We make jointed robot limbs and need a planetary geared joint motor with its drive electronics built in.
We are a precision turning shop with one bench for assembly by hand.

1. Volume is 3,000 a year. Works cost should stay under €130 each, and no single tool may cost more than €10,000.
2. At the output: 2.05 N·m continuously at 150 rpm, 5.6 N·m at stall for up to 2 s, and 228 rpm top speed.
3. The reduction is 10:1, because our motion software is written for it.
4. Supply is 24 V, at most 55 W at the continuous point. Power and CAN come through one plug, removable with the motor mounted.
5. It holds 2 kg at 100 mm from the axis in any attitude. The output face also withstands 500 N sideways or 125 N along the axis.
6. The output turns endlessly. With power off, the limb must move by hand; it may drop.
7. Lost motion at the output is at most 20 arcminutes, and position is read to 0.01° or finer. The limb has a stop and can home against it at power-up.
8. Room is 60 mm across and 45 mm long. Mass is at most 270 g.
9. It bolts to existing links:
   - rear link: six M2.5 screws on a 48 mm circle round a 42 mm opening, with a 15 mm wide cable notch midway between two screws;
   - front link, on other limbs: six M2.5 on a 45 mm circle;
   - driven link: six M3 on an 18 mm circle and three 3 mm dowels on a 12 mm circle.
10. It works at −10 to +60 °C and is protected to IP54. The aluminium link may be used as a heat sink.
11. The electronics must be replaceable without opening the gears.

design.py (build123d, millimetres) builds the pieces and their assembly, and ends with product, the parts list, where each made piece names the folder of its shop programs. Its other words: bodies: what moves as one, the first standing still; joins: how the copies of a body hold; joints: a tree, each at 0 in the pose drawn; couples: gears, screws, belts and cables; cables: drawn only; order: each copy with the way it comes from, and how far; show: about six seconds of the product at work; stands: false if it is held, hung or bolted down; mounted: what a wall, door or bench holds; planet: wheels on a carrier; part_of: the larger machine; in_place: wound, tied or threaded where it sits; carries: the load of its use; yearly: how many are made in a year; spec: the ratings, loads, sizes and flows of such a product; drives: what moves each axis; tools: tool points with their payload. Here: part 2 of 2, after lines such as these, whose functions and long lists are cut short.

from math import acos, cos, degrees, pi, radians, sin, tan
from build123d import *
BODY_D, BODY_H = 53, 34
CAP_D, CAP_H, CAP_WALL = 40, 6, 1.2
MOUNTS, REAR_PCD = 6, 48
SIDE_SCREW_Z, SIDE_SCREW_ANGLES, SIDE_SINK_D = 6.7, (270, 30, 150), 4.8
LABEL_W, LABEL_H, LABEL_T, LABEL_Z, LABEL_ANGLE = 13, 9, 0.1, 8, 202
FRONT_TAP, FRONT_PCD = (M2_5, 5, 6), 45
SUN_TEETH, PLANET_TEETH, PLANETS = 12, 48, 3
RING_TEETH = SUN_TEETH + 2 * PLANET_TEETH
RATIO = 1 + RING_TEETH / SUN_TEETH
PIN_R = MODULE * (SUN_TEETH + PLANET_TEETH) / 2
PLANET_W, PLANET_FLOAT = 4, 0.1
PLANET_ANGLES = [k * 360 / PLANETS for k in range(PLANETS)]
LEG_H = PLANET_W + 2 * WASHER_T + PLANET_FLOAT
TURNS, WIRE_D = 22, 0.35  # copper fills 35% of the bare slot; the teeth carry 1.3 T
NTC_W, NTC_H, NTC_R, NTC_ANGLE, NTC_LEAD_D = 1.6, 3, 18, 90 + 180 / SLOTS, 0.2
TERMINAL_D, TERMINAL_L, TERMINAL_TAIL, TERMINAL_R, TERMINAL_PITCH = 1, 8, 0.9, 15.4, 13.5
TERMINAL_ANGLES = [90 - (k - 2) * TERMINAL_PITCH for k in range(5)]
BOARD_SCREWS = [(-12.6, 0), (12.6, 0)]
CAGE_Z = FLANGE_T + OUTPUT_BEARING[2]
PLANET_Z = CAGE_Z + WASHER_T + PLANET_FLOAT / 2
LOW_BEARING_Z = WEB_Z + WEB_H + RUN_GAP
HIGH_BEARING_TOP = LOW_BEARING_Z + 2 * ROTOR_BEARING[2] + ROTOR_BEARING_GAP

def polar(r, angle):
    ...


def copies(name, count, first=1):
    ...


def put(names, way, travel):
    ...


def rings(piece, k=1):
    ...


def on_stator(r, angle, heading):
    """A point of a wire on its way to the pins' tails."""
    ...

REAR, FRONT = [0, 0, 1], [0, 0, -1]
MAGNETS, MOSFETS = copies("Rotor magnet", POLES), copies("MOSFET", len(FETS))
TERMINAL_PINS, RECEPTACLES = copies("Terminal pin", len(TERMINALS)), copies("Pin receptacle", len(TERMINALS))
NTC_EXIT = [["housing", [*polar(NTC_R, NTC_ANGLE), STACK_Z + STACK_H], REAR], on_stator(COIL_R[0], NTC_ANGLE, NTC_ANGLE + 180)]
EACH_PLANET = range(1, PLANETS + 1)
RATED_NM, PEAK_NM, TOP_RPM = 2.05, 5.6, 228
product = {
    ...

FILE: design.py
    "bodies": {
        "housing": ["Housing-1"],
        "carrier": ["Output flange-1", "Carrier cage-1", *copies("Output bearing inner", 2), "Carrier shim-1",
                    *copies("Cage screw", PLANETS), *copies("Planet pin", PLANETS), *copies("Thrust washer", 2 * PLANETS)],
        "rotor": ["Rotor shaft-1", "Sun gear-1", "Rotor web-1", "Rotor yoke-1", *MAGNETS, *copies("Rotor bearing inner", 2),
                  "Shaft shim-1", "Shaft clip-1", "Magnet holder-1", "Encoder magnet-1"],
        **{f"planet {k}": [f"Planet gear-{k}", f"Planet bush-{k}"] for k in EACH_PLANET},
    },
    "joins": [
        ["Output bearing outer-1", "Front plate-1", "glue"],  # retaining compound fills and seals the seat; the flange is clamped
        ["Output bearing outer-2", "Bearing retainer-1", "glue"],
        ["Output bearing inner-1", "Output flange-1", "press"],
        ["Output bearing inner-2", "Carrier cage-1", "press"],
        *[[ring, "Housing-1", "glue"] for ring in copies("Rotor bearing outer", 2)],  # retaining compound; the flanges take the thrust
        *[[ring, "Rotor shaft-1", "glue"] for ring in copies("Rotor bearing inner", 2)],  # likewise, so that no fitting force crosses the balls
        *[[f"Planet pin-{k}", "Output flange-1", "press"] for k in EACH_PLANET],  # shut in by the cage
        *[[f"Planet bush-{k}", f"Planet gear-{k}", "press"] for k in EACH_PLANET],
        ["Sun gear-1", "Rotor shaft-1", "press"],  # a heavy fit, near H7/u6, which alone carries the rotor's torque
        ["Rotor web-1", "Rotor shaft-1", "press"],  # on a knurl
        ["Rotor yoke-1", "Rotor web-1", "press"],  # tighter when hot, and keyed by the magnets
        *[[name, seat, "glue"] for name in MAGNETS for seat in ("Rotor yoke-1", "Rotor web-1")],  # the web's fingers carry the torque
        ["Stator core-1", "Housing-1", "glue"],
        ["Stator winding-1", "Slot insulation-1", "glue"],  # varnish
        ["Winding thermistor-1", "Stator winding-1", "glue"],
        ["Terminal block-1", "Stator core-1", "glue"],
        *[["Terminal block-1", name, "overmould"] for name in TERMINAL_PINS],
        ["Magnet holder-1", "Rotor shaft-1", "glue"],
        ["Encoder magnet-1", "Magnet holder-1", "glue"],
        *[[name, "Driver board-1", "solder"] for name in ("Encoder chip-1", "Socket-1", *MOSFETS, *RECEPTACLES)],
        *[["Socket potting-1", name, "glue"] for name in ("Driver board-1", "Socket-1")],
        ["Thermal pad-1", "Cap-1", "glue"],  # it clings by its own tack and is squeezed by the cap
        ["Label-1", "Housing-1", "glue"],
    ],
    "joints": [
        {"name": "output", "type": "hinge", "on": "housing", "moves": "carrier", "at": [0, 0, CAGE_Z + LEG_H / 2], "axis": REAR},
        {"name": "rotor", "type": "hinge", "on": "housing", "moves": "rotor", "at": [0, 0, (LOW_BEARING_Z + HIGH_BEARING_TOP) / 2], "axis": REAR},
        *[{"name": f"planet {k}", "type": "hinge", "on": "carrier", "moves": f"planet {k}",
           "at": [*polar(PIN_R, a), PLANET_Z + PLANET_W / 2], "axis": REAR} for k, a in zip(EACH_PLANET, PLANET_ANGLES)],
    ],
    "couples": [  # the greased sun meshes with all three planets, of which one is named
        *[{"follows": f"planet {k}", "drive": "output", "ratio": -RING_TEETH / PLANET_TEETH,
           "between": [f"Planet gear-{k}", "Ring gear-1"], "planet": True} for k in EACH_PLANET],
        {"follows": "rotor", "drive": "output", "ratio": RATIO, "between": ["Sun gear-1", "Planet gear-1"], "planet": True},
    ],
    # All 28 magnets are the motor's moving part, of which one is named
    "drives": [{"joint": "output", "by": ["Stator winding-1", "Rotor magnet-1"], "rated": RATED_NM, "peak": PEAK_NM, "speed": 6 * TOP_RPM, "brake": False}],
    "tools": [{"on": "Output flange-1", "at": [0, 0, 0], "payload_kg": 2}],  # the rated torque holds it 100 mm out on the host's link
    # Rails: +24V (12 to 40 V) from the host through the socket, 2.3 A rated, 4 A at stall; +3V3 from the board's step-down converter, 0.3 A.
    # Peak torque at speed would draw 6.7 A; the firmware holds it to 6.5 A, the contacts' rating with the AWG 20 leads of the host's plug.
    # Motor: three half bridges (60 V, 12 A) with shunts, through terminal pins 1, 3 and 5 (8 A) and the three phase wires below.
    # With the gears' losses, rated torque takes a phase current of 2.7 A at its crest (0.23 N m at the rotor), and peak torque 7.6 A.
    # Winding thermistor: by its two leads below and pins 2 and 4 to an analogue input. Encoder and board thermistor: on the board, at +3V3.
    # Commands: CAN, through the socket. The encoder reads the rotor, so the host homes the joint against its link's stop at power-up.
    # The firmware is left out. It lowers lasting current from 120 C in the winding, limits peak torque to 2 s and 170 C, and weakens the field at top speed.
    # No brake, fan or stop button: the host's fuse and contactor cut +24V.
    "cables": [
        *[{"d": WIRE_D, "finish": "copper", "through": [on_stator(NTC_R, a, a + 180), on_stator(TERMINAL_R, a, a + 180)]} for a in TERMINAL_ANGLES[::2]],
        {"d": NTC_LEAD_D, "finish": "white plastic", "through": [*NTC_EXIT, on_stator(TERMINAL_R, TERMINAL_ANGLES[1], 210)]},
        {"d": NTC_LEAD_D, "finish": "white plastic",
         "through": [*NTC_EXIT, on_stator(TERMINAL_R - TERMINAL_D, 90, 0), on_stator(TERMINAL_R, TERMINAL_ANGLES[3], 20)]},
    ],
    "order": [
        {"put": ["Housing-1"]},
        put(rings("Rotor bearing", 1), FRONT, 25),
        put(rings("Rotor bearing", 2), REAR, 15),
        {"group": "terminals", "steps": [{"put": TERMINAL_PINS}, put("Terminal block-1", REAR, 12)]},
        {"group": "stator", "steps": [
            {"put": ["Stator core-1", "Slot insulation-1"]},
            {"put": ["Stator winding-1"], "in_place": "wound"},
            put("Winding thermistor-1", REAR, 6),
            put("@terminals", REAR, 6)]},  # the five wires are soldered to the pins here, in the open
        put("@stator", FRONT, 35),
        {"group": "rotor", "steps": [
            {"put": ["Rotor shaft-1"]},
            put("Sun gear-1", FRONT, 10),
            put("Rotor web-1", REAR, 20),
            put("Rotor yoke-1", REAR, 20),
            put(MAGNETS, REAR, 15)]},
        put("@rotor", FRONT, 30),  # on a guide that holds it against the magnets' pull; the shaft slides through its bearings
        put("Shaft shim-1", REAR, 10),
        {"put": ["Shaft clip-1"], "path": [[-5.5, 0, 0], [0, 0, 10]]},
        put("Magnet holder-1", REAR, 10),
        put("Encoder magnet-1", REAR, 10),
        *[{"group": f"planet {k}", "steps": [{"put": [f"Planet gear-{k}"]}, put(f"Planet bush-{k}", REAR, 10)]} for k in EACH_PLANET],
        {"group": "flange", "steps": [  # each output bearing is pressed on by its inner ring
            {"put": ["Output flange-1"]},
            put(copies("Planet pin", PLANETS), REAR, 12),
            put(rings("Output bearing", 1), REAR, 15)]},
        {"group": "cage", "steps": [{"put": ["Carrier cage-1"]}, put("Carrier shim-1", FRONT, 12), put(rings("Output bearing", 2), FRONT, 12)]},
        {"group": "gearbox", "steps": [
            {"put": ["Front plate-1"]},
            put("O-ring-1", REAR, 5),
            put(copies("Dowel", 2), REAR, 10),
            put("@flange", REAR, 15),
            put("Ring gear-1", REAR, 10),
            put(copies("Thrust washer", PLANETS), REAR, 12),
            *[put(f"@planet {k}", REAR, 12) for k in EACH_PLANET],
            put(copies("Thrust washer", PLANETS, PLANETS + 1), REAR, 8),
            put("@cage", REAR, 12),
            put(copies("Cage screw", PLANETS), REAR, 18),
            put("Bearing retainer-1", REAR, 10),
            put(copies("Ring screw", 3), REAR, 15)]},
        put("@gearbox", FRONT, 20),  # the sun is half in mesh before the O-ring meets its ramp
        *[put(f"Side screw-{k}", [*polar(1, a), 0], 10) for k, a in enumerate(SIDE_SCREW_ANGLES, 1)],
        {"group": "driver", "steps": [
            {"put": ["Driver board-1"]},
            put(MOSFETS, REAR, 5),
            put(["Encoder chip-1", "Socket-1", *RECEPTACLES], FRONT, 5),
            {"put": ["Socket potting-1"], "in_place": "poured"},
            {"put": ["Cap gasket-1"], "path": [[0, -4, 0], [0, 0, -10]]}]},
        put("@driver", REAR, 10),  # it plugs onto the terminal pins, and lifts off them for service
        put(copies("Board screw", len(BOARD_SCREWS)), REAR, 10),
        {"group": "cap", "steps": [{"put": ["Cap-1"]}, put("Thermal pad-1", FRONT, 10)]},
        put("@cap", REAR, 10),
        put(copies("Cap screw", 2), REAR, 15),
        put("Label-1", [*polar(1, LABEL_ANGLE), 0], 5),
    ],
    "show": [
        {"move": {"output": 90}, "seconds": 1.2},
        {"move": {"output": -90}, "seconds": 1.8},
        {"move": {"output": 360}, "seconds": 3, "steady": True},
    ],
    "carries": [{"on": ["Output flange-1"], "newtons": 500, "way": [1, 0, 0]}, {"on": ["Output flange-1"], "newtons": 125}],
    "stands": False,
    "mounted": ["Housing-1"],  # the link that it is bolted to takes the motor's heat
    "part_of": "robot limb",
    "spec": {
        "size": [BODY_D, BODY_D, BODY_H + CAP_H], "grams": 257, "volts": 24, "watts": 55, "ip": 54,  # the can, with or without the plug
        "mates": [["Housing-1", f"PCD {REAR_PCD}"], ["Front plate-1", f"PCD {FRONT_PCD}"], ["Output flange-1", f"PCD {2 * PIN_R:g}"]],
        "loads": [{"joint": "output", "newton_metres": PEAK_NM}],
    },
}
